We build collecting vehicles for public aquariums. Our first customers have boats and crews waiting, and we need a tethered underwater vehicle (ROV) with a manipulator, a suction sampler and a net basket to bring live animals up from deep water.

1. Five vehicles a year. The first must reach users soon, and small changes between vehicles must stay easy.
2. Works in sea water to 500 m.
3. At most 2.3 m long, 1.2 m wide and 0.9 m high when stowed, and 170 kg in air. One hook lifts it level.
4. Runs from the customers' tether: 400 V DC, 2.2 kW, an earth core and one optical fibre. The tether may pull with 3 kN, up to 45° above the horizontal.
5. Holds against 1 knot from ahead and half a knot on the beam, turns on the spot, and climbs and dives level enough to film.
6. With empty jaws and no power, it rises by itself.
7. The manipulator carries 2 kg, reaches 450 mm from its base, opens to 90 mm, and puts its catch in the basket. It keeps its position when power fails.
8. The sampler takes animals up to 70 mm across and keeps them in at least 1 litre of water on deck. One person can take the catch off.
9. The camera looks from 15° above the horizon to 75° below it, in the dark.
10. The boat's stop button, or a lost link, stops thrusters and manipulator.
11. On deck, a failed thruster is changed with hand tools without opening the main electronics.

The maker has a general machine, sheet-metal, welding and printing shop, with outside suppliers for castings, forgings, mouldings, extrusions, gears, springs, coatings, circuit boards and marine components.

**Design reasoning**

**What 500 m and a 3 kN tether ask for**

500 m of sea water is about 5 MPa. It loads every air space and every rotating seal. The other large loads are the tether's 3 kN and 2 kg at the end of a stretched arm. Five vehicles a year rule out moulds and dies, so shapes come from stock tube, plate and bar.

**Buoyancy and layout**

1. *Two tubular floats above, one hull between.* Syntactic foam would need roughly as much volume, plus a protective skin. Sealed aluminium tubes give the lift from stock and can be leak tested. They are 165.1 mm across with a 6.35 mm wall. Hoop stress is 5 × 82.55/6.35 = 65 MPa. As an endless tube, 2E/(1−ν²)·(t/D)³ with D at mid-wall gives collapse near 10 MPa.

2. *One pressure hull.* Separate camera and electronics housings would add seals and connectors. The hull is 254 mm tube with a 9.525 mm wall: 5 × 127/9.525 = 67 MPa, and collapse near 9 MPa by the same formula. Long end flanges keep the finished seal seats away from the girth welds.

3. *A frame that stands on its own skids.* Two bent 31.75 mm tube hoops carry solid cross members, and the hull bolts to these. Ballast sits low, so the vehicle stays upright.

**The window and the camera**

4. *A full dome.* A flat port would narrow the view. The acrylic dome has a 100 mm inner radius and a 10 mm wall. Its membrane stress is 5 × 110²/(2 × 105 × 10) = 29 MPa. The camera tilts about the dome's centre, from 25° up to 85° down. The motor's 0.25 N m through 80:20 teeth gives 1.0 N m before losses, against 0.8 N m rated. Two 35 W lamps ahead, a 10 W one for the sea floor and a 20 W one on the arm give the light.

**Keeping 5 MPa off the shafts**

5. *Oil-filled drives.* In an air-filled can, pressure would push a 12 mm shaft inward with 113 mm² × 5 MPa = 565 N, over five times the thrust. Magnetic couplings avoid the seal but make the can thicker. Oil held 0.5 bar above the sea lets ordinary lip seals work at any depth. Two bought compensators feed the motor units and the arm.

**Thrust**

6. *Six propellers and a pump on one motor design.* Each unit has a 48 V, 250 W frameless motor and direct drive. I estimate 100 N per propeller at 1.5 N m, and the motor gives 1.6 N m; the pump's has a faster winding.
   - Two surge units, 536 mm apart, can turn the vehicle with 2 × 100 × 0.268 = 54 N m.
   - One sway unit stands in each side hoop and blows outboard, so no jet strikes the hull. Only one runs at a time. Their ducts are 238 mm across: the surge units' 244 mm would not pass the 242 mm between the hoop's tubes, and the hull would have to come off for a swap.
   - Two upright heave units stand beside the hull. Bare, their propellers could cut a hand on deck, so each turns in a cage with 6 mm slots, more than 10 mm from the blades, as ISO 13857 asks. The cage is 242 mm across and 49 mm high, which leaves about 6 mm under the strut and 8 mm beside the hose. The surge and sway ducts are open to hands and still need grids.

   With one sway unit idle, six motors take 6 × 5.5 = 33 A and the 24 V converter about 8 A, within the main converter's 42 A.

**An arm that should hold without power**

7. *Electric worm joints.* Hydraulics would need a pump and valves on board. Spur gearing would need brakes. Slew, shoulder and elbow share one worm unit, with 51:1 planetary gearing and a 36:1 worm. The lead angle is 4.8°, so friction above 0.085 locks it.

8. *Shoulder torque.* The load sits 448 mm from the shoulder: 2 × 9.81 × 0.448 = 8.8 N m. The arm's estimated weight in air adds about 14 N m, so 23 N m is needed and 25 N m is rated. The gearmotor's 1.9 N m × 36 = 68 N m reaches 25 N m at 37% worm efficiency. The same load tips the slew's shaft with about 27 N m. Its two 6004 bearings are centred 30 mm apart, so each takes about 0.9 kN, against a static rating near 5 kN. The upper arm is milled from one 6061 block, so no weld softens it.

9. *Wrist and claw.* Roll gets 1.8 × 41/17 = 4.3 N m before losses, for 4 N m rated; gear and seal friction may use up that margin, so it needs a bench test. A lead screw pulls a rod through the hollow roll shaft. At 500 N the tips close with 500/2 × 30/150 = 50 N. The 13 mm stroke opens them to about 100 mm.

**Sampler and basket**

10. *Suction through a jar, with the pump behind it.* Animals wider than the screen's 3 mm slots never meet the impeller. The narrowest fixed bore is the lid's, at 80 mm. A slotted screen with a blank 70 mm lower part acts as a weir: 165 cm² × 7 cm keeps 1.15 litres. A rubber flap shuts when the pump stops.

11. *An acrylic and net basket beside the arm.* The slew's 120° range brings the claw over the open part of its mouth.

**Tether pull and lifting**

12. *A strop takes the straight pull.* It leads into an eye in the hull's 9.53 mm fin: 3,000/(8 × 9.53) = 39 MPa bearing stress. A clamp on the rear cross tube takes the upward part. At 45° this is 2,121 N on a 729 mm span, or 138 MPa at mid-span in 38.1 × 3.175 mm tube. A wire bail on the same fin lifts the vehicle above its estimated centre of mass.

**Wiring and stopping**

13. Wet-mate connectors join the motor units to the hull's rear cap, and bands hold the units. A thruster therefore comes off without opening the hull. The arm's drivers sit in a small air-filled pod near the arm, which saves hull connectors. Arm cables have slack loops at the joints. One contactor cuts thruster and arm power when the link or the pilot's signal is lost.

**Making five a year**

- Hull, floats and frame: sawn and bent tube, turned flanges, laser-cut plates and spun float ends, welded and coated.
- Motor cans, caps and shafts: turned, with bearing seats cut in one chucking where alignment matters.
- Gear cases, wrist block and upper arm: milled from bar or block.
- Propellers, ducts and cages: printed; the blades would otherwise need tooling or five-axis work, and a 244 mm duct would mostly turn to chips.
- Dome: turned from cast acrylic and polished.
- Brackets, tray and claw plates: laser cut, and folded where needed.
- Bought: motors, worm wheels, bearings, seals, connectors, compensators, lamps, converters and tether termination.

**Assembly and service**

1. Weld and coat frame, floats and hull; bolt on ballast and compensators.
2. Build the electronics tray on the rear cap, slide it in until the cap is 130 mm short of home, plug in the neck's leads, push it home, close the dome and vacuum test.
3. Bolt down the hull.
4. Band on the motor units and the pod.
5. Join the arm from its base outward.
6. Fit the upper yokes, lamps, basket, floats, sling and tether clamp.
7. Fit jar, hose and harness; fill the oil under vacuum; trim in water.

After a dive, the hose and two tie rods come off and the shut jar leaves through the right hoop.

**Check against the brief**

- Five a year: not shown. No made piece needs a casting, moulding or stamping tool, which keeps changes easy, but shop hours and the first vehicle's lead times have to be worked out.
- 500 m: to be tested in a pressure chamber. The acrylic dome and the welds have the least certain margins; the dome's creep and the welds' softening have to be calculated first.
- Size: met, about 2.03 × 1.07 × 0.78 m against 2.3 × 1.2 × 0.9 m, including nozzle and bail.
- Mass: about 150 kg estimated; to be weighed. Level lift: to be tested.
- Supply: to be tested. Rated loads take about 41 of 42 A, and 41 × 48 = 1,970 W out of 2.2 kW asks for 90% efficiency from the main converter; the controller must limit peaks. Tether pull: to be tested.
- Current: to be tested. Taken as a box 0.51 m high with a drag coefficient of 1, the vehicle drags about 74 N ahead against 200 N, and 35 N abeam against 100 N, without the tether, whose drag must be added.
- Turning: to be tested. Level climb: full heave acts about 51 mm behind the centre of mass and should pitch the vehicle 4.5°; to be tested. The cages' bars cost thrust, which has to be measured; half of the 2 × 100 N would still leave 100 N against at most 20 N of trim.
- Rising without power: trimmed to 5–20 N; to be tested. A heavy load in the claw can cancel this reserve.
- Arm: reach met at 534 mm against 450, and opening met at 100 mm against 90. Payload, basket drop and holding are to be tested. Roll has no worm, so it needs a brake unless its gearmotor's friction is shown to hold.
- Sampler: water met on a level deck, 1.15 litres against 1; tilted over 9° toward the pump it keeps less, so the weir must rise. Passage is to be tested: the bores are 80 mm or more, but at its drawn 70° the flap leaves 99 − 98 × cos 70° = 65 mm. It must fold to about 75° to let a 70 mm animal past the screen. One-person removal is to be tried.
- Camera range: met for its axis, 25° up to 85° down; the dome's ring may cut into the picture at the lowest angles. Lighting is to be tested.
- Stop and lost link: to be tested.
- Thruster change: not shown with hand tools alone, because of the oil. Access is met for the surge units, which draw out aft; to be tested for the heave units, which sit under the struts, and for the sway units, which draw out sideways with (242 − 238)/2 = 2 mm to spare above and below; the swap and the reach to their bands have to be tried. The oil must be refilled each time, under vacuum, until self-sealing couplings and filled spare units are added.

These weak spots stay open. Structure lies under much of the right heave propeller's disc; the lost thrust is still to be found. The worm joints have no slip clutch, so the arm is stowed under way; for knocks at work they need one, or a tooth-load sum. The elbow gets its full range only after the shoulder has moved 22° out. The arm's driver board may run near 120 °C with three joints at full torque, so it needs a heat path to the pod's wall and then a heat test.

design.py (build123d, millimetres) builds the pieces and their assembly, and ends with product, the parts list, where each made piece names the folder of its shop programs. Its other words: bodies: what moves as one, the first standing still; joins: how the copies of a body hold; joints: a tree, each at 0 in the pose drawn; loops: pins that close a linkage; couples: gears, screws, belts and cables; cables: drawn only; order: each copy with the way it comes from, and how far; show: about six seconds of the product at work; limbs: a latch, tab or flap that bends as part of its piece; yearly: how many are made in a year; spec: the ratings, loads, sizes and flows of such a product; drives: what moves each axis; tools: tool points with their payload. Part 1 of 6:

FILE: design.py
"""Tethered collecting vehicle for 500 m: two floats, one pressure hull, six thrusters, an electric arm, a suction sampler and a net basket."""

from collections import namedtuple
from math import acos, atan2, cos, degrees, hypot, pi, radians, sin, sqrt, tan

from build123d import *

# The bow is -y, the skids stand on z = 0.

X, Y, Z, O = Vector(1, 0, 0), Vector(0, 1, 0), Vector(0, 0, 1), Vector(0, 0, 0)

# ---------------------------------------------------------------- sizes

# Stock plate
T_SHEET, T_PAD, T_BAR, T_PLATE, T_THICK = 2.28, 3.04, 4.76, 6.35, 9.53
EDGE_BREAK = 0.3  # on the cut edges of pieces that are too large to be tumbled

# Ball bearings: what a k5 journal has over its size, and an N7 seat under it, on the radius
K5, N7 = 0.003, 0.004
G7, END_PLAY = 0.009, 0.2  # what the seat of a floating ring has over its size on the radius, and the room behind that ring
Clip = namedtuple("Clip", "groove_d groove_w t")

# Welded tubes: a backing spigot's play on the radius, which takes up the bore's tolerance, and the weld's bevel
WELD_PLAY, WELD_BEVEL = 0.75, 6

# Floats
FLOAT_X, FLOAT_Z, FLOAT_NOSE_Y = 450, 430, -540
FLOAT_D, FLOAT_WALL, FLOAT_TUBE_L, FLOAT_DOME_T = 165.1, 6.35, 805, 4.76
FLOAT_R = FLOAT_D / 2
COUPLER_LAND, COUPLER_BEAD, COUPLER_SPIGOT, COUPLER_BORE = 6, 2, 20, 132
FLOAT_PAD_ARC, LONG_PAD_L, SHORT_PAD_L = 60, 270, 90
FLOAT_PAD_R = FLOAT_R + T_PAD
FRONT_PAD_Y, MID_PAD_Y, HOSE_PAD_Y = -94, 472, -435
BAND_T, BAND_W = 0.8, 14
FLOAT_BAND_Y = (-32, 465, 495, 1008)
SADDLE_Y, SADDLE_ANGLE = sum(FLOAT_BAND_Y[1:3]) / 2, 64  # the two middle bands also hold the float on a saddle of the lower frame

# Top frame
CROSS_TUBE_D, TUBE_D, TUBE_WALL, REAR_TUBE_Y = 38.1, 31.75, 3.175, 1040
TUBE_R = TUBE_D / 2
STRUT_Y, STRUT_W, STRUT_DROP, STRUT_TAB, STRUT_BOLT_Z, STRUT_BEND_R = (357, 587), 32, 33, 34, 377, 10
LUG_BOLT_Y, LUG_BOLT_Z = (82, 116), 384

# Lower frame
SIDE_X, RAIL_Z, HOOP_NOSE_Y, HOOP_TAIL_Y, HOOP_BEND_R = 356, 290, -300, 770, 80
POST_Y, LOW_TUBE_Y, FLOAT_REST_Y = (360, -150), -58, -215
BOX, BOX_Y, BOX_L = 25.4, (140, 405, 600), 744  # cross members of square bar
DECK_Z = TUBE_D + BOX
BEAM_W, BEAM_X = 50.8, -263
BASKET_BOLT_Y = (-248, -282)
KEEL_BOLT_X = 70
ANODE_Y = (-255, 300)
BALLAST_W, BALLAST_T, BALLAST_L, BALLAST_X, BALLAST_Y = 127, 19.05, 420, (-45, 85), 410  # two bars under the hull, clear of the left heave jet
TRIM_L, TRIM_X, TRIM_Y = 250, 222, 510  # a third behind the right jet, which balances the arm
COMPENSATOR_X, COMPENSATOR_EARS = -205, 92

# Pressure hull
HULL_Z, HULL_D, HULL_WALL, HULL_BORE = 230, 254, 9.525, 228.6
HULL_R = HULL_D / 2
HULL_FACE_Y, HULL_TUBE_Y, HULL_TUBE_L = -92, 50, 500
RING_D, RING_T, RING_BORE, NECK_D, HULL_PCD, HULL_SCREWS = 279.4, 20, 224, 266.7, 256, 12
DOME_R, DOME_T, DOME_FLANGE_D, DOME_FLANGE_T, DOME_CORNER, DOME_DRAFT = 100, 10, 242, 9.5, 2, 4
DOME_SEAL_D, HULL_GROOVE_W, HULL_GROOVE_DEPTH = 231, 4.5, 2.7  # AS568 3.53 cord
REAR_FLANGE_L, CAP_T, CAP_SPIGOT, CAP_RECESS = 135, 25, 18, 16  # both flanges are long, to keep their finished seats away from the girth welds
HULL_SEAM_Y = HULL_TUBE_Y + HULL_TUBE_L
HULL_END_Y = HULL_SEAM_Y + REAR_FLANGE_L
LAMP_PORT_Y, LAMP_PORT_ANGLES, TETHER_PORT_Y, TETHER_PORT_ANGLE = -28, (119, 103, 77, 61), 20, 158
FIN_Y0, FIN_Y1, SLING_Y, SLING_Z, GUSSET_Y, HULL_BAND_Y = 205, 605, 247, 430, (420, 520), (455, 624)
FIN_EYE_R, TOW_Z = 18, 450  # the tether's eye in the fin's tail
TOW_Y = FIN_Y1 - FIN_EYE_R
SLING_BOLTS, SLING_STRAP_W, SLING_STRAP_T = (0, -26), 22, 5
CAP_PLAY, LEAD_CLIP_Y, LEAD_WAY_R = 0.08, (160, 480), 102

# Tray and camera
TRAY_Z, TRAY_W, TRAY_NOSE_Y, TRAY_RIM, TRAY_T, TRAY_BEND_R, SHEET_R = 170, 166, -30, 20, T_PAD, 3.5, 2.5
TRAY_END_Y = HULL_END_Y - CAP_SPIGOT + CAP_RECESS
TRAY_SCREW_X, TRAY_SCREW_DROP, EARTH_STUD = 30, 18, (-68, 585)
CONTROL_BOARD, CONTROL_BOARD_Y, BOARD_T, BOARD_EDGE, STANDOFF_L = (130, 90), 300, 1.6, 5, 8
TILT_Y, TILT_POSE = HULL_FACE_Y - DOME_T, 70
CRADLE_W, CRADLE_TOP, CRADLE_NOSE, CRADLE_TAIL, CHEEK_W = 66, 40, 68, 28, 36
FORK_W, FORK_Y, FORK_L, TILT_HUB_D, TILT_HUB_SCREW = 88, 5, 50, 20, 5.5
TILT_MODULE, TILT_TEETH, TILT_PINION_TEETH, TILT_FACE, TILT_MOTOR_ANGLE = 1, 80, 20, 6, -25
TILT_CENTRES = TILT_MODULE * (TILT_TEETH + TILT_PINION_TEETH) / 2 + 0.2  # room for the fork's bend

# Motor units (thrusters and pump)
CAN_D, CAN_BORE, CAN_L, CAN_NOSE_D, CAN_CONE = 76.2, 64, 150, 50, 40
CAN_PCD, LID_T, CAN_SPIGOT, DUCT_PCD = 70, 8, 16, 37
GROOVE_W, GROOVE_DEPTH = 2.65, 1.55  # radial seat of a 2 mm O-ring
STATOR_Z, STATOR_L, ROTOR_D, ROTOR_BORE, MOTOR_SHAFT_D = -118, 50, 34, 16, 12
NOSE_BEARING_Z, TAIL_PORT_X, MOTOR_TRACK_D, WAVE_SPRING_L = -48, 22, 11.94, 1.5  # the seal's track passes freely through the bearing
SEAL_BACK_GAP = 0.5  # between a shaft and the shoulder that backs its lip seal
BORE_CLIP, SHAFT_CLIP = Clip(29.4, 1.3, 1.2), Clip(11.5, 1.1, 1)  # DIN 472 28 and DIN 471 12: they locate the nose bearing against thrust toward the tail
CLIP_LAND, CLIP_WAY_D = 4, 21  # the seat's length behind that bearing, and the way to its shaft's clip
HUB_Z, HUB_L, DRIVE_PIN_Z, PROP_R, IMPELLER_R, BLADES, PROP_PITCH = 9, 30, 11, 110, 40, 3, 100  # 100 N at 1.5 N m and 940 rpm
DUCT_L, DUCT_WALL, SWAY_DUCT_WALL, DUCT_GAP = 45, 10, 7, 2  # the sway ducts pass between the hoop's tubes
CAN_PAD_ARC, CAN_PAD_L = 100, 110
CAN_PAD_R, CAN_PAD_Z = CAN_D / 2 + T_PAD, -(CAN_CONE + CAN_L) / 2
HEAVE_X, HEAVE_Y, HEAVE_Z = 220, 295, 372  # as near the centre of buoyancy as the hose allows
SURGE_X, SURGE_Y, SURGE_Z, SURGE_WEB_Y = 268, 795, 262, 680
SWAY_X, SWAY_Y, SWAY_Z = 306, sum(BOX_Y[1:]) / 2, 153  # one in each hoop; each blows outboard only, so that no jet meets the hull
POD_X, POD_Y, POD_Z, POD_NOSE_Z = -314, 95, 105, 40
ARM_BOARD, POD_SHELF_DROP, POD_SHELF_W, POD_BOARD_GAP = (50, 104), 22, 36, 14

# Worm unit of slew, shoulder and elbow
WORM_MODULE, WHEEL_TEETH, WORM_HELIX, WORM_CENTRES, WHEEL_FACE, BACKLASH = 1.5, 36, 4.8, 36, 14, 0.1
WORM_LEAD = round(pi * WORM_MODULE / cos(radians(WORM_HELIX)), 3)
WHEEL_PITCH_R = WHEEL_TEETH * WORM_MODULE / cos(radians(WORM_HELIX)) / 2
WORM_PITCH_R, WORM_L, WORM_JOURNAL_X, WORM_TAIL_X = WORM_CENTRES - WHEEL_PITCH_R, 24, 22, 43
CASE_X0, CASE_X1, CASE_Y0, CASE_Y1, CASE_Z0, CASE_Z1, CASE_CHAMFER = -40, 44, -40, 60, -28, 25, 3
CHAMBER_D, CHAMBER_Z, COVER_D, COVER_T, COVER_SPIGOT, COVER_BOSS_D, COVER_PCD = 60, 9, 78, 6, 11, 50, 68
SHAFT_D, TRACK_D, FLANGE_D, FLANGE_Z, FLANGE_T, FLANGE_PCD, PILOT_D, PILOT_L = 20, 24, 44, 32, 8, 32, 16, 4
FLANGE_TOP = FLANGE_Z + FLANGE_T
Key = namedtuple("Key", "width length seat way_r")
WHEEL_KEY, ROLL_KEY, DOWEL_D = Key(6, 16, 3.5, 12.8), Key(4, 8, 2.5, 11.8), 5  # DIN 6885 keys on a 20 shaft
NOSE_THREAD, NOSE_PITCH, NOSE_X, NOSE_L, NOSE_NECK_D, NOSE_MOUTH_D = 36, 1.5, 30.5, 16, 34, 37.1  # M36 x 1.5 boss
WORM_END_PLAY = 0.05  # set by shims, so that the can seats on its shoulder alone
ANVIL_WAY_D, END_CAP_D, END_CAP_T = 16, 20, 4  # through the case's foot an anvil backs the far inner ring while the worm is pressed in; a cap seals the way
SLIM_D, SLIM_BORE, SLIM_L, SLIM_PCD, SLIM_LID_T, SLIM_SPIGOT, TALL_L = 44.45, 34, 124, 39.2, 8, 10, 128
GEARMOTOR_D, GEARMOTOR_L, GEARMOTOR_PCD, TANG_W = 32, 86, 22, 3
ENCODER_EARS, LID_PORT_X = 52, -7.5

# Arm
SLEW_X, SLEW_Y, SLEW_Z = -170, -420, 41
SLEW_POSE, SHOULDER_POSE, ELBOW_POSE, ROLL_POSE = -2, 18, 4, 5
SHOULDER_SIDE, SHOULDER_AHEAD = 45, 46
UPPER_L, ELBOW_SIDE, UPPER_T, FOREARM_L, WRIST_AHEAD = 150, 38, 10, 78, 32

# Wrist and claw
WRIST_W, WRIST_L, WRIST_FLOOR_Z, WRIST_CAN_D, WRIST_CAN_BORE, WRIST_CAN_Z = 82, 60, -43, 76, 70, -139
WRIST_BEARING_Z, WRIST_CORNER, MOTOR_PLATE_D, SMALL_MOTOR_L, SMALL_MOTOR_EARS = -31, 34, 69, 64, 32
ROLL_MODULE, ROLL_TEETH, ROLL_PINION_TEETH, ROLL_FACE = 0.8, 41, 17, 7
ROLL_CENTRES = ROLL_MODULE * (ROLL_TEETH + ROLL_PINION_TEETH) / 2
PALM_Z, PALM_L, PALM_W, PALM_T, PALM_SCREW_X = 70, 18, 60, 50, 23
PIVOT_X, PIVOT_Z, PIVOT_D, GRIP_STROKE, ROD_D, ROD_TAIL_Z, GRIP_PIN_D = 30, 108, 8, 13, 10, -40, 6
GRIP_PIN_Z = PIVOT_Z - GRIP_STROKE / 2
JAW_SPACER_L, JAW_PLAY, JAW_SCREWS = 33, 0.2, ((-1, 46), (-1, 72))
PIVOT_BUSH_D, PIVOT_BUSH_L, PIVOT_COLLAR_D, PIVOT_COLLAR_T = 10, 5.5, 15, 1  # ISO 3547 flanged bush

# Lamps
LAMP_X, LAMP_D, LAMP_BODY_D, LAMP_L, LAMP_BOSS, LAMP_BOSS_Z = 266, 77, 54, 90, 46, -62
CLAMP_T, CLAMP_HALF, CLAMP_SCREW_Y, CLAMP_SLIT, CLAMP_EYE = 20, 36, 27, 1, (-41, -52)
DOWN_CLAMP_X, DOWN_LAMP_ANGLE, DOWN_FOOT = 165, 50, 21
ARM_LAMP_SIZE, ARM_LAMP_YAW, ARM_LAMP_EYE = 0.85, 32, (-34, -34)

# Suction sampler
JAR_X, JAR_Y, JAR_D, JAR_WALL, JAR_L = 265, 125, 165.1, 4.76, 153
JAR_LID_D, JAR_BASE_T, JAR_FLOOR, JAR_LID_T, JAR_SPIGOT, JAR_PLAY, TIE_ROD_R = 203.2, 9, 7, 26, 14, 0.3, 92
JAR_Z = DECK_Z + T_BAR
JAR_TOP_Z = JAR_Z + JAR_BASE_T + JAR_L
PIPE_D, PIPE_WALL, PUMP_Z, PUMP_TUBE_Y, PUMP_TUBE_L, NOZZLE_L = 88.9, 3.175, 124, JAR_Y + 62, 71, 150
PUMP_Y = PUMP_TUBE_Y + PUMP_TUBE_L + 4
HOSE_D, HOSE_RIB_D, HOSE_PITCH, HOSE_CUFF = 92, 101, 18, 40
HOSE_WAY = ((262, -772, 172), (335, -742, 212), (372, -702, 298), (365, -660, 373), (345, -630, 438), (329, -574, 489), (323, -433, 505),
            (325, -190, 512), (338, -50, 534), (340, 30, 562), (326, 104, 556), (302, 134, 486), (278, 124, 392))
HOSE_MOUTH_WAY = Vector(-0.9, -0.35, -0.2).normalized()
VENT_D, VENTS, JAR_VENT_R = 3, 4, 64  # the air leaves hose and jar by these at launch; they pass under 3% of the pump's flow

# Basket
BASKET_T, BASKET_FLOOR_Z, BASKET_RIM_Z, BASKET_BACK_Z, BASKET_BEND_R = 5, 26, 137, 255, 10
BASKET_X = SIDE_X - TUBE_R - BASKET_T
BASKET_PLAN = ((BASKET_X - BASKET_T / 2, -228), (BASKET_X - BASKET_T / 2, -182), (165, -182), (65, -290), (65, -367), (302, -552),
               (BASKET_X - BASKET_T / 2, -520), (BASKET_X - BASKET_T / 2, -478))
BASKET_SIDE = ((-176, 2), (-176, 310), (-510, 304), (-593, 256), (-574, 124), (-543, 20), (-325, 20), (-298, 2))
SLEEVE_D, SLEEVE_L, SLEEVE_PLAY, CUSHION_T = 10, 6, 0.5, 1.2  # sleeves carry the stay's bolts through the acrylic, which only rubber washers press
BASKET_TAB_BOLTS = ((-215, 60), (-215, 220), (-492, 50), (-492, 112))
RIM_LEG, RIM_WALL, RIM_L = 19.05, 3.175, 260

# ---------------------------------------------------------------- features

PITCH = {2: 0.4, 2.5: 0.45, 3: 0.5, 4: 0.7, 5: 0.8, 6: 1, 8: 1.25, 10: 1.5, 12: 1.75}
CLEAR = {2: 2.4, 3: 3.4, 4: 4.5, 5: 5.5, 6: 6.6, 8: 9}
Bore = namedtuple("Bore", "at along d depth size thread pitch sink counter ream", defaults=(0, 0, 0, 0, None, False))
Bend = namedtuple("Bend", "start end angle radius")  # the flange lies to the left of start-end


def plain(at, along, d, depth, **more):
    """A drilled hole; depth is that of its full diameter."""
    return Bore(Vector(at), Vector(along).normalized(), d, depth, **more)


def tapped(at, along, size, thread, pitch=None):
    """A tapped hole, drilled three pitches deeper than its thread."""
    pitch = pitch or PITCH[size]
    return plain(at, along, round(size - pitch + 0.01, 1), thread + 3 * pitch, size=size, thread=thread, pitch=pitch)


def polar(r, angle, z=None):
    xy = (r * cos(radians(angle)), r * sin(radians(angle)))
    return xy if z is None else (*xy, z)


def circle_of(pcd, count, z, start=45):
    return [polar(pcd / 2, start + k * 360 / count, z) for k in range(count)]


def at(origin=O, z=Z, x=None):
    """A place: its origin, its z axis and, where it matters, its x axis."""
    return Location(Plane(Vector(origin), x_dir=x, z_dir=z))


def chamfered(points):
    """The corners of an outline; a third number chamfers that corner."""
    out = []
    for before, p, after in zip(points[-1:] + points[:-1], points, points[1:] + points[:1]):
        if len(p) == 2:
            out.append(p)
            continue
        for q in (before, after):
            share = p[2] / hypot(q[0] - p[0], q[1] - p[1])
            out.append((p[0] + (q[0] - p[0]) * share, p[1] + (q[1] - p[1]) * share))
    return out


def outline(points, plane=Plane.XY, radius=0):
    """A closed sketch through the points, with rounded corners if a radius is given."""
    points = chamfered(list(points))
    if sum(a[0] * b[1] - a[1] * b[0] for a, b in zip(points, points[1:] + points[:1])) < 0:
        points.reverse()
    with BuildSketch(plane) as sketch:
        Polygon(*points, align=None)
        if radius:
            fillet(sketch.vertices(), radius)
    return sketch.sketch


def turn(*points, mode=Mode.ADD):
    """Revolves a half section of (radius, z) about z."""
    revolve(outline(points, Plane.XZ), Axis.Z, mode=mode)


def groove(r, z, width=GROOVE_W, depth=GROOVE_DEPTH):
    """The corners of a groove about z in an outside of radius r, going up."""
    return [(r, z - width / 2), (r - depth, z - width / 2), (r - depth, z + width / 2), (r, z + width / 2)]


def drill(bores):
    """Cuts the holes, each with its drill point, thread, countersink and counterbore."""
    cutters = []
    for b in bores:
        side = [(b.d / 2, -b.depth), (0, -b.depth - 0.3 * b.d)]
        if b.size:
            side = [(b.size / 2, 0), (b.size / 2, -b.thread), (b.d / 2, -b.thread), *side]
        elif b.sink:
            side = [(b.sink / 2, 0), (b.d / 2, (b.d - b.sink) / 2), *side]
        elif b.counter:
            side = [(b.counter[0] / 2, 0), (b.counter[0] / 2, -b.counter[1]), (b.d / 2, -b.counter[1]), *side]
        else:
            side = [(b.d / 2, 0), *side]
        half = Face(Wire.make_polygon([(r, 0, z) for r, z in [(0, 0), *side]]))
        cutters.append(Solid.revolve(half, 360, Axis.Z).moved(at(b.at, -b.along)))
    add(cutters, mode=Mode.SUBTRACT)


def spot_faces(bores, diameters):
    """Flats for the seals round the mouths of holes in a curved wall."""
    for b, d in zip(bores, diameters):
        rod(d, b.at, -b.along, 3, Mode.SUBTRACT)


def block(x0, x1, y0, y1, z0, z1, mode=Mode.ADD):
    add(Solid.make_box(x1 - x0, y1 - y0, z1 - z0, Plane((x0, y0, z0))), mode=mode)


def rod(d, start, way, length, mode=Mode.ADD):
    add(Solid.make_cylinder(d / 2, length, Plane(Vector(start), z_dir=way)), mode=mode)


def hexagon(flats, z0, z1, mode=Mode.ADD):
    extrude(outline([polar(flats / sqrt(3), 60 * k) for k in range(6)], Plane.XY.offset(z0)), z1 - z0, mode=mode)


def pierce(holes, mode=Mode.SUBTRACT):
    """Round holes (x, y, d) in the sketch that is being drawn."""
    for x, y, d in holes:
        with Locations((x, y)):
            Circle(d / 2, mode=mode)


def blank(points, holes=(), radius=0, seats=()):
    """A flat outline with rounded corners, its holes and the hollow seats (x, y, d) that lie on tubes."""
    with BuildSketch() as sketch:
        add(outline(points, radius=radius))
        pierce([*holes, *seats])
    return sketch.sketch


def k_factor(radius, t):
    return 0.38 if radius <= t else 0.43 if radius <= 3 * t else 0.5


def allowance(angle, radius, t):
    return radians(abs(angle)) * (radius + k_factor(radius, t) * t)


def bend_gain(angle, radius, t):
    """How much shorter the flat is than the two legs, measured in mid-sheet to their corner."""
    return 2 * (radius + t / 2) * tan(radians(abs(angle)) / 2) - allowance(angle, radius, t)


def stations(legs, angles, radius, t):
    """Where the bend lines of a strip lie in the flat, and its length."""
    gains, places = [0, *(bend_gain(a, radius, t) for a in angles), 0], [0]
    for leg, before, after in zip(legs, gains, gains[1:]):
        places.append(places[-1] + leg - (before + after) / 2)
    return places[1:]


def fold(flat, t, bends):
    """Thickens a flat pattern and folds it along its bends, listed from the base outward."""
    flat, moves, zones, solids = flat.face(), [], [], []
    for bend in bends:
        start, end, width = Vector(bend.start), Vector(bend.end), allowance(bend.angle, bend.radius, t)
        along = (end - start).normalized()
        left = Z.cross(along)
        near = [p - left * width / 2 for p in (start, end)]
        hinge = Axis(near[0] + Z * (t + bend.radius if bend.angle > 0 else -bend.radius), along)
        zones.append(Face(Wire.make_polygon([near[0] - along / 10, near[1] + along / 10, near[1] + along / 10 + left * width, near[0] - along / 10 + left * width])))
        moves.append((start, left, Pos(hinge.position) * Location(O, along, bend.angle) * Pos(-hinge.position - left * width)))
        edge = Face(Wire.make_polygon([near[0], near[1], near[1] + Z * t, near[0] + Z * t]))
        solids.append(((near[0] + near[1]) / 2, Solid.revolve(edge, abs(bend.angle), hinge if bend.angle > 0 else -hinge)))
    solids += [(face.center(), Solid.extrude(face, Z * t)) for face in flat.cut(*zones).faces()]
    folded = []
    for centre, solid in solids:
        for start, left, move in reversed(moves):
            solid = solid.moved(move) if (centre - start).dot(left) > 0 else solid
        folded.append(solid)
    add(folded)


def teeth(module, count, z, helix=0):
    """The section of an involute wheel at height z, with a tooth on +x."""
    slant = cos(radians(helix))
    pitch_r, pressure = module * count / 2 / slant, atan2(tan(radians(20)), slant)
    base_r, tip_r, root_r = pitch_r * cos(pressure), pitch_r + module, pitch_r - 1.25 * module

    def half(r):
        roll = acos(min(base_r / r, 1))
        return degrees(pi / 2 / count - BACKLASH / 2 / pitch_r + tan(pressure) - pressure - tan(roll) + roll)

    foot_r, edges = max(base_r, root_r), []
    flank = (foot_r, (foot_r + tip_r) / 2, tip_r)
    for k in range(count):
        a, step = k * 360 / count, 360 / count
        for side in (-1, 1):
            edges.append(Edge.make_three_point_arc(*(polar(r, a + side * half(r), z) for r in flank)))
            if foot_r > root_r:
                edges.append(Edge.make_line(*(polar(r, a + side * half(foot_r), z) for r in (root_r, foot_r))))
        edges.append(Edge.make_three_point_arc(*(polar(tip_r, a + side * half(tip_r), z) for side in (-1, 0, 1))))
        edges.append(Edge.make_three_point_arc(*(polar(root_r, b, z) for b in (a + half(foot_r), a + step / 2, a + step - half(foot_r)))))
    return Face(Wire(edges))


def netting(points, plane, pitch, twine, t, angle=0):
    """A flat panel of square mesh inside a convex hem."""
    hem = [complex(*p) for p in points]
    sides = list(zip(hem, hem[1:] + hem[:1]))
    hand = 1 if sum((a.conjugate() * b).imag for a, b in sides) > 0 else -1
    reach, lay, meshes = int(max(map(abs, hem)) / pitch) + 1, complex(*polar(1, angle)), []
    for i in range(-reach, reach):
        for j in range(-reach, reach):
            corners = [(complex(i, j) * pitch + corner * (pitch - twine) / 2) * lay for corner in (1 + 1j, -1 + 1j, -1 - 1j, 1 - 1j)]
            for a, b in sides:
                depth, kept = [((c - a) / (b - a)).imag * abs(b - a) * hand - twine for c in corners], []
                for k, c in enumerate(corners):
                    if depth[k - 1] * depth[k] < 0:
                        kept.append(corners[k - 1] + (c - corners[k - 1]) * depth[k - 1] / (depth[k - 1] - depth[k]))
                    kept += [c] * (depth[k] >= 0)
                corners = kept
            if len(corners) > 2 and min(abs(c - corners[k - 1]) for k, c in enumerate(corners)) > twine / 2:
                meshes.append(Wire.make_polygon([(c.real, c.imag) for c in corners]))
    return Solid.extrude(Face(Wire.make_polygon([Vector(p) for p in points]), meshes), Z * t).moved(Location(plane))


def threads_of(bores):
    return [{"male": False, "d": b.size, "pitch": b.pitch, "from": tuple(b.at), "to": tuple(b.at + b.along * b.thread)} for b in bores if b.size]


def male_thread(d, pitch, z0, z1):
    return [{"male": True, "d": d, "pitch": pitch, "from": (0, 0, z0), "to": (0, 0, z1)}]


# ---------------------------------------------------------------- standard parts

CAP_HEAD = {2: (3.8, 1.5), 3: (5.5, 2.5), 4: (7, 3), 5: (8.5, 4), 6: (10, 5), 8: (13, 6)}  # ISO 4762: across, key
LOCK_NUT = {4: (7, 3.2, 5), 5: (8, 4.7, 6.2), 6: (10, 5.2, 7), 8: (13, 6.8, 9.2)}  # ISO 10511: flats, body, overall
CLINCH = {3: (4.2, 6.3, 1.5), 4: (5.4, 7.9, 2), 5: (6.4, 8.7, 2)}  # self-clinching nuts: hole, body, height
WASHERS = {4: (4.3, 9, 0.8), 5: (5.3, 10, 1), 6: (6.4, 12, 1.6), 8: (8.4, 16, 1.6)}  # ISO 7089: bore, outside, thickness
WIDE_WASHER = (6.4, 18, 1.6)  # ISO 7093 M6
BEARINGS = {"7000": (10, 26, 8, 15.1), "6001": (12, 28, 8, 17.1), "6004": (20, 42, 12, 27), "6804": (20, 32, 7, 23.8), "608": (8, 22, 7, 12.5),
            "698": (8, 19, 6, 11.5)}  # bore, outside, width, inner ring


def make_cap_screw(d, length):
    head, key = CAP_HEAD[d]
    with BuildPart() as part:
        turn((0, -length), (d / 2, -length, min(0.12 * d, 0.6)), (d / 2, 0), (head / 2, 0), (head / 2, d, d / 10), (0, d))
        hexagon(key, 0.45 * d, d, Mode.SUBTRACT)
    return part.part


def make_button_screw(d, length):
    with BuildPart() as part:
        turn((0, -length), (d / 2, -length, 0.12 * d), (d / 2, 0), (0.95 * d, 0), (0.95 * d, 0.08 * d), (0.86 * d, 0.22 * d), (0.39 * d, 0.55 * d), (0, 0.55 * d))
        hexagon(0.6 * d, 0.2 * d, d, Mode.SUBTRACT)
    return part.part


def make_countersunk_screw(d, length):
    with BuildPart() as part:
        turn((0, -length), (d / 2, -length, 0.1 * d), (d / 2, -0.62 * d), (1.12 * d, 0), (0, 0))
        hexagon(0.6 * d, -0.44 * d, 0, Mode.SUBTRACT)
    return part.part


def make_set_screw(d, length):
    with BuildPart() as part:
        turn((0, -length), (d / 2, -length, 0.12 * d), (d / 2, 0), (0, 0))
        hexagon(d / 2, -0.39 * length, 0, Mode.SUBTRACT)
    return part.part


def make_lock_nut(d):
    flats, body, overall = LOCK_NUT[d]
    with BuildPart() as part:
        hexagon(flats, 0, body)
        turn((0, body), (0.47 * flats, body), (0.4 * flats, overall), (0, overall))
        rod(d, O, Z, overall, Mode.SUBTRACT)
    return part.part


CAP_NUT_THREAD = 9.6


def make_cap_nut():
    """DIN 986 M8, with a nylon ring."""
    with BuildPart() as part:
        hexagon(13, 0, 6.4)
        rod(12.3, Z * 6.4, Z, 1.6)
        with Locations(Z * 8):
            Sphere(6.15, arc_size1=0, align=(Align.CENTER, Align.CENTER, Align.MIN))
        rod(8, O, Z, CAP_NUT_THREAD, Mode.SUBTRACT)
    return part.part


def make_clinch_nut(d):
    shank, body, height = CLINCH[d]
    with BuildPart() as part:
        turn((d / 2, -0.9), (shank / 2, -0.9), (shank / 2, 0), (body / 2, 0), (body / 2, height), (d / 2, height))
    return part.part


def make_knurled_nut():
    with BuildPart() as part:
        turn((2.5, 0), (5, 0), (5, 6.5), (10, 6.5, 0.3), (10, 11.5, 0.3), (2.5, 11.5))
    return part.part


def make_ring(bore, outside, width):
    """A washer, standoff or other plain ring."""
    with BuildPart() as part:
        turn((bore / 2, 0), (outside / 2, 0), (outside / 2, width), (bore / 2, width))
    return part.part


def ball_row(r, width, play=0):
    """The balls are drawn as one ridge, which runs in the inner ring's groove"""
    low, high = width / 4 - play, 3 * width / 4 + play
    return [(r, low), (r - 0.9, low), (r - 0.9, high), (r, high)]


def make_inner_ring(number):
    bore, _, width, split = BEARINGS[number]
    with BuildPart() as part:
        turn((bore / 2, 0), (split / 2, 0), *ball_row(split / 2, width, 0.03), (split / 2, width), (bore / 2, width))
    return part.part


def make_outer_ring(number):
    _, outside, width, split = BEARINGS[number]
    with BuildPart() as part:
        turn((split / 2 + 0.3, 0), (outside / 2, 0, 0.3), (outside / 2, width, 0.3), (split / 2 + 0.3, width), *reversed(ball_row(split / 2 + 0.3, width)))
    return part.part


def make_lip_seal(bore, outside, width):
    with BuildPart() as part:
        turn((bore / 2 + 0.6, 0), (outside / 2 + 0.1, 0, 0.4), (outside / 2 + 0.1, width), (outside / 2 - 1.5, width), (outside / 2 - 1.5, 1.5), (bore / 2 + 2.2, 1.5),
             (bore / 2 + 2.2, width - 1), (bore / 2 + 0.6, width - 1), (bore / 2 - 0.2, width - 2.5), (bore / 2 + 0.6, 2))
    return part.part


def make_end_cap():
    """A rubber-covered steel cup, shut at z = 0, with the press allowance of a DIN 3760 seal."""
    r, wall = END_CAP_D / 2 + 0.1, 1.5
    with BuildPart() as part:
        turn((0, 0), (r, 0), (r, END_CAP_T, 0.4), (r - wall, END_CAP_T), (r - wall, wall), (0, wall))
    return part.part


def make_o_ring(bore, cord):
    """As stretched in its groove."""
    with BuildPart() as part:
        Torus((bore + 0.3 + cord) / 2, cord / 2)
    return part.part


def make_pin(d, length):
    with BuildPart() as part:
        turn((0, 0), (d / 2, 0, min(d / 10, 0.4)), (d / 2, length, min(d / 10, 0.4)), (0, length))
    return part.part


def make_dowel(d, length):
    """ISO 2338 h8: slides into reamed holes, and is set in one of them with retaining compound."""
    return make_pin(d - 0.015, length)


def make_threaded_rod(d, length):
    with BuildPart() as part:
        turn((0, -length), (d / 2, -length, 0.5), (d / 2, 0, 0.5), (0, 0))
    return part.part


def make_clip(groove_d, outside, t, gap):
    """A circlip, open toward +x."""
    with BuildPart() as part:
        add(make_ring(groove_d, outside, t))
        block(0, outside, -gap / 2, gap / 2, 0, t, Mode.SUBTRACT)
    return part.part


def make_key(key):
    """DIN 6885 A, standing on z = 0, its length along x."""
    with BuildPart() as part:
        with BuildSketch():
            SlotOverall(key.length, key.width)
        extrude(amount=key.width)
    return part.part


# Wet-mate connectors of the micro circular and low profile classes, and compression glands: thread and its length, hexagon, length as mated
Fitting = namedtuple("Fitting", "size pitch thread flats length")
MICRO, MICRO_12 = Fitting(11.11, 1.27, 16, 19, 60), Fitting(12.7, 1.27, 12, 19, 44)  # 7/16-20 UNF up to 8 poles, 1/2-20 UNF for 12
GLAND, WIDE_GLAND = Fitting(10, 1.5, 20, 16, 22), Fitting(14, 1.5, 20, 20, 28)
ARM_CABLE_D, WRIST_CABLE_D, MOTOR_CABLE_D = 7.5, 11, 9
HEX_H, SLEEVE_NUT_D, PLUG_Z, PLUG_L, PLUG_W, BRANCH_X, BRANCH_L = 7, 22, 16, 50, 20, 30, 18


def shank(fitting):
    """The thread under z = 0, and the hexagon, which carries the face seal."""
    turn((0, -fitting.thread), (fitting.size / 2, -fitting.thread, 0.6), (fitting.size / 2, 0), (0, 0))
    hexagon(fitting.flats, 0, HEX_H)


def port_for(fitting, at, along, through):
    thread = fitting.thread + 2.5 if fitting.thread + 2.5 < through else through + 3
    return tapped(at, along, fitting.size, thread, fitting.pitch)._replace(depth=max(through + 1, thread + 3.5))


def make_connector():
    """Keyed bulkhead connector with its straight plug and locking sleeve."""
    r = SLEEVE_NUT_D / 2
    with BuildPart() as part:
        shank(MICRO)
        turn((0, HEX_H), (7.75, HEX_H), (7.75, 12), (r, 12, 1), (r, 42, 1.5), (7.75, 42), (6, MICRO.length), (0, MICRO.length))
    return part.part


def make_angle_connector(branched=False):
    """The same thread with a low profile plug, whose lead leaves along +x; a thin second lead may be moulded in toward -y."""
    with BuildPart() as part:
        shank(MICRO)
        rod(PLUG_W, Z * HEX_H, Z, 2 * (PLUG_Z - HEX_H))
        block(0, PLUG_L - 12, -PLUG_W / 2 + 1, PLUG_W / 2 - 1, HEX_H + 1, 2 * PLUG_Z - HEX_H - 1)
        rod(13, Z * PLUG_Z, X, PLUG_L)
        if branched:
            rod(7, (BRANCH_X, 0, PLUG_Z), -Y, BRANCH_L)
    return part.part


ELBOW_PLUG_Z = 20


def make_elbow_connector():
    """Twelve poles with a right-angle plug, whose lead leaves along +x."""
    with BuildPart() as part:
        shank(MICRO_12)
        block(-14, MICRO_12.length - 12, -14, 14, HEX_H, 2 * ELBOW_PLUG_Z - HEX_H)
        rod(17, Z * ELBOW_PLUG_Z, X, MICRO_12.length)
    return part.part


def make_gland(fitting):
    """Its nut squeezes a seal on the cable's jacket; drawn with the cable in it."""
    with BuildPart() as part:
        shank(fitting)
        rod(fitting.flats - 1, Z * HEX_H, Z, fitting.length - HEX_H - 5)
        hexagon(fitting.flats - 2, fitting.length - 5, fitting.length)
    return part.part


def make_port_plug(d, thread, head, height):
    """A sealing plug, relief valve or pressure sensor."""
    with BuildPart() as part:
        turn((0, -thread), (d / 2, -thread, 0.6), (d / 2, 0), (head / 2 - 1, 0), (head / 2 - 1, height, 1), (0, height))
        hexagon(head, 0, 4)
    return part.part


def make_earth_lug():
    """Its crimp barrel lies along +y."""
    with BuildPart() as part:
        add(make_ring(4.3, 8, 1.3))
        block(-2, 2, 3, 8, 0.5, 1.3)
        rod(4, (0, 7, 2.5), Y, 7)
    return part.part


def make_tube_insert():
    with BuildPart() as part:
        turn((3, -12), (TUBE_R - TUBE_WALL + 0.25, -12, 1), (TUBE_R - TUBE_WALL + 0.25, 0), (TUBE_R, 0), (TUBE_R, 4, 2), (3, 4))
    return part.part


def band_loop(r, pad, arc):
    """The inside of a band round a tube of radius r, over a pad about +x."""
    with BuildSketch() as sketch:
        if pad:
            leave = arc / 2 + degrees(acos(r / (r + pad)))
            with BuildLine():
                ThreePointArc(polar(r + pad, -arc / 2), (r + pad, 0), polar(r + pad, arc / 2))
                Line(polar(r + pad, arc / 2), polar(r, leave))
                ThreePointArc(polar(r, leave), (-r, 0), polar(r, -leave))
                Line(polar(r, -leave), polar(r + pad, -arc / 2))
            make_face()
        else:
            Circle(r)
    return sketch.sketch


def make_band(r, pad, arc, lock_angle, lock_l, lock_d):
    """A screw band clamp, drawn tight."""
    lock, along = Vector(polar(r + pad * (abs(lock_angle) < arc / 2) + lock_d / 2 + 0.3, lock_angle)), Vector(polar(1, lock_angle + 90))
    with BuildPart() as part:
        extrude(band_loop(r + BAND_T, pad, arc + 0.4), BAND_W / 2, both=True)
        rod(lock_d, lock - along * lock_l / 2, along, lock_l * 0.8)
        rod(lock_d * 0.55, lock, along, lock_l * 0.55)
        rod(lock_d * 0.9, lock + along * lock_l * 0.4, along, lock_l * 0.1)
        extrude(band_loop(r, pad, arc), BAND_W, both=True, mode=Mode.SUBTRACT)
    return part.part


TIE_T = 1.4


def make_tie(r, width, pad=0, arc=0):
    """A cable tie round a tube, and over a pad about +x."""
    with BuildPart() as part:
        extrude(band_loop(r + TIE_T, pad, arc + 2), width / 2, both=True)
        with Locations(Rot(0, 0, 90 if pad else 0) * Pos(r + 3.25, 0)):
            Box(5.5, 8, width + 2)
        extrude(band_loop(r, pad, arc), width, both=True, mode=Mode.SUBTRACT)
    return part.part


NIPPLE_L, OIL_LINE_D, COMPENSATOR_D, COMPENSATOR_FOOT = 16, 4, 70, 14


def make_oil_nipple():
    """M5 with a bonded seal; a union nut holds the line."""
    with BuildPart() as part:
        turn((1, -6), (2.5, -6, 0.5), (2.5, 0), (3.8, 0), (3.8, NIPPLE_L, 0.8), (1, NIPPLE_L))
        hexagon(8, 0, 4)
        rod(2, O, Z, 4, Mode.SUBTRACT)
    return part.part


def compensator_outlets(count):
    return [at((10 * k - 5 * (count - 1), -COMPENSATOR_D / 2 - NIPPLE_L, COMPENSATOR_FOOT / 2), -Y) for k in range(count)]


def make_compensator(count):
    """A sprung rolling diaphragm that keeps the drives' oil 0.5 bar above the sea; the rod on top shows the level"""
    r = COMPENSATOR_D / 2
    with BuildPart() as part:
        with BuildSketch():
            RectangleRounded(COMPENSATOR_D, COMPENSATOR_D, 4)
            SlotCenterToCenter(COMPENSATOR_EARS, 18)
            pierce([(side * COMPENSATOR_EARS / 2, 0, CLEAR[6]) for side in (-1, 1)])
        extrude(amount=COMPENSATOR_FOOT)
        turn((0, COMPENSATOR_FOOT), (r - 1, COMPENSATOR_FOOT), (r - 1, 105, 3), (3, 105), (3, 120), (0, 120))
        for outlet in compensator_outlets(count):
            rod(7.6, outlet.position, Y, NIPPLE_L)
    return part.part


SHACKLE_D, SHACKLE_JAW, SHACKLE_REACH, ROPE_D = 8, 16, 36, 6
SHACKLE_HALF, ROPE_SEAT = SHACKLE_JAW / 2 + SHACKLE_D, SHACKLE_REACH - ROPE_D / 2 - 0.1
SHACKLE_TAP = [tapped(X * SHACKLE_JAW / 2, X, SHACKLE_D, SHACKLE_D)]


def make_shackle():
    """The pin lies along x, the bow toward +z."""
    leg, crown = (SHACKLE_JAW + SHACKLE_D) / 2, SHACKLE_REACH + SHACKLE_D / 2
    with BuildPart() as part:
        with BuildLine(Plane.XZ) as way:
            Line((leg, 0), (leg, crown - leg))
            ThreePointArc((leg, crown - leg), (0, crown), (-leg, crown - leg))
            Line((-leg, crown - leg), (-leg, 0))
        with BuildSketch(Plane((leg, 0, 0))):
            Circle(SHACKLE_D / 2 - 0.05)
        sweep(path=way.line)
        for side in (-1, 1):
            rod(2.2 * SHACKLE_D, X * side * SHACKLE_JAW / 2, X * side, SHACKLE_D)
        drill(SHACKLE_TAP + [plain(O, -X, SHACKLE_D + 0.4, SHACKLE_HALF + 1)])
    return part.part


def make_shackle_pin():
    with BuildPart() as part:
        turn((0, -2 * SHACKLE_HALF), (SHACKLE_D / 2, -2 * SHACKLE_HALF, 0.6), (SHACKLE_D / 2, 0), (7, 0), (7, 3), (0, 3))
        block(-6, 6, -2, 2, 3, 14)
    return part.part


# ---------------------------------------------------------------- floats and top frame

FLOAT_PORT, FLOAT_PORT_FACE = [tapped((FLOAT_R - 0.3, 0, FLOAT_TUBE_L / 2), -X, 5, FLOAT_WALL + 2)], 12  # vent for welding, and leak test port


def make_tube(d, wall, length):
    with BuildPart() as part:
        with BuildSketch():
            Circle(d / 2)
            Circle(d / 2 - wall, mode=Mode.SUBTRACT)
        extrude(amount=length)
    return part.part


def make_float_tube():
    with BuildPart() as part:
        add(make_tube(FLOAT_D, FLOAT_WALL, FLOAT_TUBE_L))
        spot_faces(FLOAT_PORT, [FLOAT_PORT_FACE])
        drill(FLOAT_PORT)
    return part.part


def make_float_coupler():
    spigot_r, land, end = FLOAT_R - FLOAT_WALL - WELD_PLAY, COUPLER_LAND / 2, COUPLER_LAND / 2 + COUPLER_SPIGOT
    with BuildPart() as part:
        turn((COUPLER_BORE / 2, -end), (spigot_r, -end, 1), (spigot_r, -land), (FLOAT_R + COUPLER_BEAD, -land, 1.5), (FLOAT_R + COUPLER_BEAD, land, 1.5), (spigot_r, land), (spigot_r, end, 1),
             (COUPLER_BORE / 2, end))
    return part.part


def make_float_dome():
    with BuildPart() as part:
        Sphere(FLOAT_R)
        Sphere(FLOAT_R - FLOAT_DOME_T, mode=Mode.SUBTRACT)
        split(bisect_by=Plane.XY, keep=Keep.BOTTOM)
    return part.part


def make_pad(r, arc, length):
    """A rolled saddle about +x, for a tube along z."""
    with BuildPart() as part:
        with BuildSketch(Plane.XZ.rotated((0, 0, -arc / 2))):
            with Locations((r + T_PAD / 2, 0)):
                Rectangle(T_PAD, length)
        revolve(axis=Axis.Z, revolution_arc=arc)
    return part.part


def make_long_pad():
    return make_pad(FLOAT_R, FLOAT_PAD_ARC, LONG_PAD_L)


def make_short_pad():
    return make_pad(FLOAT_R, FLOAT_PAD_ARC, SHORT_PAD_L)


def make_can_pad():
    return make_pad(CAN_D / 2, CAN_PAD_ARC, CAN_PAD_L)


Coped = namedtuple("Coped", "d half seat_r reach")  # a tube along x between two seats that stand along z at +-half
CROSS_TUBE = Coped(CROSS_TUBE_D, FLOAT_X, FLOAT_PAD_R, 3)
LOW_TUBE = Coped(TUBE_D, SIDE_X, TUBE_R, 7)
POST = Coped(TUBE_D, (RAIL_Z - TUBE_R) / 2, TUBE_R, 7)


def coped_end(tube):
    return tube.half - tube.seat_r + tube.reach


def coped_drains(tube):
    return [plain((side * (coped_end(tube) - 45), -tube.d / 2, 0), Y, 5, TUBE_WALL + 1) for side in (-1, 1)]  # the frame floods


def make_coped_tube(tube):
    with BuildPart() as part:
        with BuildSketch(Plane.YZ):
            Circle(tube.d / 2)
            Circle(tube.d / 2 - TUBE_WALL, mode=Mode.SUBTRACT)
        extrude(amount=coped_end(tube), both=True)
        with Locations((-tube.half, 0), (tube.half, 0)):
            Cylinder(tube.seat_r, 2 * tube.d, mode=Mode.SUBTRACT)
        drill(coped_drains(tube))
    return part.part


def make_cross_tube():
    return make_coped_tube(CROSS_TUBE)


def make_plate(flat, t, bores=()):
    with BuildPart() as part:
        extrude(flat, t)
        if bores:
            drill(bores)
    return part.part


def make_yoke_tab():
    """In the vehicle's y and z."""
    return make_plate(blank([(-14, 424), (-14, 394), (22, 370), (132, 370), (132, 398), (14, 424)], [(y, LUG_BOLT_Z, CLEAR[8]) for y in LUG_BOLT_Y], 3,
                            [(0, FLOAT_Z, CROSS_TUBE_D)]), T_PLATE)


STRUT_FLAT = stations((FLOAT_X - FLOAT_PAD_R - STRUT_DROP - (T_THICK + T_PLATE) / 2, STRUT_DROP * sqrt(2), STRUT_TAB), (45, 45), STRUT_BEND_R, T_PLATE)
STRUT_BENDS = [Bend((s, STRUT_W / 2), (s, -STRUT_W / 2), -45, STRUT_BEND_R) for s in STRUT_FLAT[:2]]


def flat_strut():
    end = STRUT_FLAT[2]
    bolt = end - (STRUT_BOLT_Z - (FLOAT_Z - STRUT_DROP - STRUT_TAB))
    return blank([(0, -STRUT_W / 2), (end, -STRUT_W / 2, 3), (end, STRUT_W / 2, 3), (0, STRUT_W / 2)], [(bolt, 0, CLEAR[6])])


def make_folded(flat, t, bends, bores=()):
    with BuildPart() as part:
        fold(flat, t, bends)
        if bores:
            drill(bores)
    return part.part


def make_strut():
    return make_folded(flat_strut(), T_PLATE, STRUT_BENDS)


# ---------------------------------------------------------------- lower frame

HOOP_HOLES = [plain((TUBE_R, y, z), -X, CLEAR[6], TUBE_D + 1) for y in BASKET_BOLT_Y for z in (TUBE_R, RAIL_Z)]


def make_side_hoop():
    with BuildPart() as part:
        with BuildLine() as way:
            FilletPolyline((0, HOOP_NOSE_Y, RAIL_Z), (0, HOOP_TAIL_Y, RAIL_Z), (0, HOOP_TAIL_Y, TUBE_R), (0, HOOP_NOSE_Y, TUBE_R), radius=HOOP_BEND_R)
        with BuildSketch(Plane((0, HOOP_NOSE_Y, RAIL_Z), z_dir=Y)):
            Circle(TUBE_R)
            Circle(TUBE_R - TUBE_WALL, mode=Mode.SUBTRACT)
        sweep(path=way.line)
        drill(HOOP_HOLES)
    return part.part


HOOP_CORE_L = 64
HOOP_CORE_HOLES = [plain((TUBE_R, 0, HOOP_NOSE_Y - y), -X, CLEAR[6], TUBE_D + 1) for y in BASKET_BOLT_Y]


def make_hoop_core():
    """Closes the tube, and keeps the basket's bolts from crushing it."""
    r = TUBE_R - TUBE_WALL - 0.15
    with BuildPart() as part:
        turn((0, -HOOP_CORE_L), (r, -HOOP_CORE_L, 1), (r, 0), (TUBE_R, 0), (TUBE_R, 4, 2), (0, 4))
        drill(HOOP_CORE_HOLES)
    return part.part


def make_post():
    return make_coped_tube(POST)


def make_low_cross_tube():
    return make_coped_tube(LOW_TUBE)


MEMBER_HOLES = [*(plain((x, -BOX / 2, 0), Y, CLEAR[8], BOX + 1) for x in (-KEEL_BOLT_X, KEEL_BOLT_X)),
                *(plain((x, 0, BOX / 2), -Z, CLEAR[8], BOX + 1) for x in (*BALLAST_X, TRIM_X)),
                *(plain((COMPENSATOR_X + side * COMPENSATOR_EARS / 2, 0, BOX / 2), -Z, CLEAR[6], BOX + 1) for side in (-1, 1))]
NOSE_PLATE_Y = SLEW_Y + CASE_X0
BEAM_L = BOX_Y[0] - BOX / 2 - NOSE_PLATE_Y
BEAM_HOLES = [plain((side * (BEAM_L / 2 - 40), 0, -BOX / 2), Z, 6, TUBE_WALL + 1) for side in (-1, 1)]  # drains


def make_cross_member():
    with BuildPart() as part:
        Box(BOX_L, BOX, BOX)
        drill(MEMBER_HOLES)
    return part.part


def make_arm_beam():
    with BuildPart() as part:
        with BuildSketch(Plane.YZ):
            Rectangle(BEAM_W, BOX)
            Rectangle(BEAM_W - 2 * TUBE_WALL, BOX - 2 * TUBE_WALL, mode=Mode.SUBTRACT)
        extrude(amount=BEAM_L / 2, both=True)
        drill(BEAM_HOLES)
    return part.part


CASE_FOOT = [(y, z) for y in (-31, 51) for z in (-14.5, 11.5)]  # four M6 in the end of a gear case
NOSE_PLATE_HOLES = [plain((SLEW_X - y, SLEW_Z + z, T_THICK), -Z, CLEAR[6], T_THICK + 1) for y, z in CASE_FOOT]


def make_nose_plate():
    """In the vehicle's x and z."""
    left, right = BEAM_X - BEAM_W / 2 - 6, SLEW_X - CASE_Y0
    return make_plate(blank([(left, 8), (right, 8), (right, SLEW_Z + CASE_Z1), (left, SLEW_Z + CASE_Z1)], radius=4), T_THICK, NOSE_PLATE_HOLES)

def make_web(span, r0, r1, w0, w1, t):
    """A plate along x between two parallel tubes."""
    return make_plate(blank([(0, -w0 / 2), (span, -w1 / 2), (span, w1 / 2), (0, w0 / 2)], seats=[(0, 0, 2 * r0), (span, 0, 2 * r1)]), t)


def make_surge_web():
    return make_web(hypot(SIDE_X - SURGE_X, RAIL_Z - SURGE_Z), TUBE_R, CAN_PAD_R, 20, 66, T_THICK)


def make_pod_web():
    return make_web(hypot(SIDE_X + POD_X, POD_Z - TUBE_R), TUBE_R, CAN_PAD_R, 20, 66, T_THICK)


def make_float_rest():
    return make_web(hypot(FLOAT_X - SIDE_X, FLOAT_Z - RAIL_Z), TUBE_R, FLOAT_R, 20, 36, T_THICK)


def make_saddle_web():
    return make_web(hypot(FLOAT_X - SIDE_X, FLOAT_Z - RAIL_Z), TUBE_R, FLOAT_PAD_R, 26, 50, T_THICK)


def make_pump_web():
    """In the vehicle's x and z, about the pump's axis."""
    return make_plate(blank([(-28, TUBE_D + 4), (28, TUBE_D + 4), (28, PUMP_Z), (-28, PUMP_Z)], seats=[(0, PUMP_Z, 2 * CAN_PAD_R)]), T_THICK)


def make_sway_boom():
    """In the vehicle's y and z; it bridges the last two cross members."""
    front, back, low = BOX_Y[1] + BOX / 2, BOX_Y[2] - BOX / 2, TUBE_D + 2
    return make_plate(blank([(front, low), (back, low), (back, DECK_Z - 2), (SWAY_Y + 34, DECK_Z - 2), (SWAY_Y + 24, SWAY_Z), (SWAY_Y - 24, SWAY_Z), (SWAY_Y - 34, DECK_Z - 2), (front, DECK_Z - 2)],
                            seats=[(SWAY_Y, SWAY_Z, 2 * CAN_PAD_R)]), T_THICK)


def ballast_holes(middle):
    return [tapped((y - middle, 0, BALLAST_T), -Z, 8, BALLAST_T + 2.5) for y in BOX_Y[1:]]


def make_ballast_bar(length, middle):
    with BuildPart() as part:
        block(-length / 2, length / 2, -BALLAST_W / 2, BALLAST_W / 2, 0, BALLAST_T)
        drill(ballast_holes(middle))
    return part.part


def make_ballast():
    return make_ballast_bar(BALLAST_L, BALLAST_Y)


def make_trim_ballast():
    return make_ballast_bar(TRIM_L, TRIM_Y)


ANODE_SCREW_X, ANODE_EAR = 23, 8
ANODE_TAP = [tapped((-ANODE_SCREW_X, 0.5, 0), Y, 5, ANODE_EAR + 1)]
ANODE_HOLE = [plain((ANODE_SCREW_X, ANODE_EAR, 0), -Y, CLEAR[5], ANODE_EAR)]


def make_anode():
    """One of two like halves, for a tube along z."""
    with BuildPart() as part:
        turn((TUBE_R, -14), (27, -14, 5), (27, 14, 5), (TUBE_R, 14))
        block(TUBE_R, 29, 0, ANODE_EAR, -7, 7)
        block(-29, -TUBE_R, 0, ANODE_EAR, -7, 7)
        block(-30, 30, -30, 0.5, -15, 15, Mode.SUBTRACT)
        rod(9.5, ANODE_HOLE[0].at, Y, 20, Mode.SUBTRACT)
        drill(ANODE_TAP + ANODE_HOLE)
    return part.part


# ---------------------------------------------------------------- pressure hull (z aft)

FRONT_FLANGE_L, HULL_SPIGOT_R = HULL_TUBE_Y - HULL_FACE_Y, HULL_R - HULL_WALL - WELD_PLAY
Port = namedtuple("Port", "angle y size pitch face sunk")
NECK = [*(Port(angle, LAMP_PORT_Y, MICRO.size, MICRO.pitch, 24, 0.7) for angle in LAMP_PORT_ANGLES), Port(TETHER_PORT_ANGLE, TETHER_PORT_Y, 16, 1.5, 36, 1.5)]
NECK_PORTS = [tapped(polar(NECK_D / 2 - p.sunk, -p.angle, p.y - HULL_FACE_Y), polar(-1, -p.angle, 0), p.size, 22, p.pitch) for p in NECK]
FRONT_FLANGE_HOLES = [tapped(p, Z, 5, 12) for p in circle_of(HULL_PCD, HULL_SCREWS, 0, 0)]
REAR_FLANGE_HOLES = [tapped(p, -Z, 5, 12) for p in circle_of(HULL_PCD, HULL_SCREWS, REAR_FLANGE_L, 0)]
RING_HOLES = [plain(p, Z, CLEAR[5], RING_T + 1, counter=(9.5, 5.5)) for p in circle_of(HULL_PCD, HULL_SCREWS, -RING_T, 0)]
CAP_HOLES = [plain(p, -Z, CLEAR[5], CAP_T + 1) for p in circle_of(HULL_PCD, HULL_SCREWS, CAP_T, 0)]
CAP_PORTS = [port_for(MICRO, polar(84, -90 - 21 * (k - 3.5), CAP_T), -Z, CAP_T + 3) for k in range(8)]
CAP_FITTINGS = [tapped((x, -40, CAP_T), -Z, 10, 12, 1)._replace(depth=CAP_T + 4) for x in (-22, 22)]
CAP_TRAY_HOLES = [tapped((x, HULL_Z - TRAY_Z + TRAY_SCREW_DROP, CAP_RECESS - CAP_SPIGOT), Z, 5, 10.5) for x in (-TRAY_SCREW_X, TRAY_SCREW_X)]
CAP_SEAL_Z = -10


def make_hull_tube():
    return make_tube(HULL_D, HULL_WALL, HULL_TUBE_L)


def make_front_flange():
    with BuildPart() as part:
        turn((DOME_R, 0, 1), (RING_D / 2, 0, 1), (RING_D / 2, 50, 2), (NECK_D / 2, 50), (NECK_D / 2, FRONT_FLANGE_L - 12, 2), (HULL_R, FRONT_FLANGE_L - 12), (HULL_R, FRONT_FLANGE_L, WELD_BEVEL),
             (HULL_SPIGOT_R, FRONT_FLANGE_L), (HULL_SPIGOT_R, FRONT_FLANGE_L + 6, 0.3), (HULL_SPIGOT_R - 1, FRONT_FLANGE_L + 6), (HULL_BORE / 2, FRONT_FLANGE_L), (HULL_BORE / 2, 18), (DOME_R, 18))
        add(make_ring(DOME_SEAL_D - HULL_GROOVE_W, DOME_SEAL_D + HULL_GROOVE_W, HULL_GROOVE_DEPTH), mode=Mode.SUBTRACT)
        spot_faces(NECK_PORTS, [p.face for p in NECK])
        drill(FRONT_FLANGE_HOLES + NECK_PORTS)
    return part.part


def make_rear_flange():
    with BuildPart() as part:
        turn((HULL_BORE / 2, 0), (HULL_SPIGOT_R - 1, -6), (HULL_SPIGOT_R, -6, 0.3), (HULL_SPIGOT_R, 0), (HULL_R, 0, WELD_BEVEL), (HULL_R, REAR_FLANGE_L - 20), (RING_D / 2, REAR_FLANGE_L - 20, 1),
             (RING_D / 2, REAR_FLANGE_L, 1), (HULL_BORE / 2 + 1.5, REAR_FLANGE_L), (HULL_BORE / 2, REAR_FLANGE_L - 4))
        drill(REAR_FLANGE_HOLES)
    return part.part


def make_rear_cap():
    r, floor = HULL_BORE / 2 - CAP_PLAY, CAP_RECESS - CAP_SPIGOT
    with BuildPart() as part:
        turn((0, floor), (102, floor), (102, -CAP_SPIGOT, 1), (r, -CAP_SPIGOT, 1), *groove(r, CAP_SEAL_Z, HULL_GROOVE_W, HULL_GROOVE_DEPTH), (r, 0), (RING_D / 2, 0, 1),
             (RING_D / 2, CAP_T, 2), (0, CAP_T))
        drill(CAP_HOLES + CAP_PORTS + CAP_FITTINGS + CAP_TRAY_HOLES + CAP_CONVERTER_HOLES)
    return part.part


def make_dome_ring():
    with BuildPart() as part:
        turn((RING_BORE / 2, -RING_T, 1.5), (RING_D / 2, -RING_T, 3), (RING_D / 2, 0, 1), (DOME_FLANGE_D / 2 + 0.2, 0, 0.5), (DOME_FLANGE_D / 2 + 0.2, -DOME_FLANGE_T), (RING_BORE / 2, -DOME_FLANGE_T, 1))
        drill(RING_HOLES)
    return part.part


def dome_skin(r, foot_z):
    x, y = polar(r, DOME_DRAFT)
    return (0, DOME_T + r), (x, DOME_T + y), (x + (DOME_T + y - foot_z) * tan(radians(DOME_DRAFT)), foot_z)


def dome_inside():
    """Draws from the pole to the flange's rim."""
    pole, waist, foot = dome_skin(DOME_R, DOME_CORNER)
    RadiusArc(pole, waist, DOME_R)
    Line(waist, foot)
    heel = RadiusArc(foot, (foot[0] + DOME_CORNER, 0), -DOME_CORNER)
    Line(heel @ 1, (DOME_FLANGE_D / 2, 0))


def make_dome():
    """Its wall bears squarely on z = 0."""
    pole, waist, foot = dome_skin(DOME_R + DOME_T, DOME_FLANGE_T)
    with BuildPart() as part:
        with BuildSketch(Plane.XZ):
            with BuildLine():
                dome_inside()
                Polyline((DOME_FLANGE_D / 2, 0), (DOME_FLANGE_D / 2, DOME_FLANGE_T), foot, waist)
                RadiusArc(waist, pole, -DOME_R - DOME_T)
                Line(pole, (0, DOME_T + DOME_R))
            make_face()
        revolve(axis=Axis.Z)
    return part.part


HULL_TOP, HULL_SEAT = HULL_Z + HULL_R, (0, HULL_Z, HULL_D)
FIN_HOLES = [*(plain((y, STRUT_BOLT_Z, T_THICK), -Z, CLEAR[6], T_THICK + 1) for y in STRUT_Y), *(plain((SLING_Y, SLING_Z + z, T_THICK), -Z, CLEAR[8], T_THICK + 1) for z in SLING_BOLTS),
             plain((TOW_Y, TOW_Z, T_THICK), -Z, SHACKLE_D + 0.4, T_THICK + 1)]
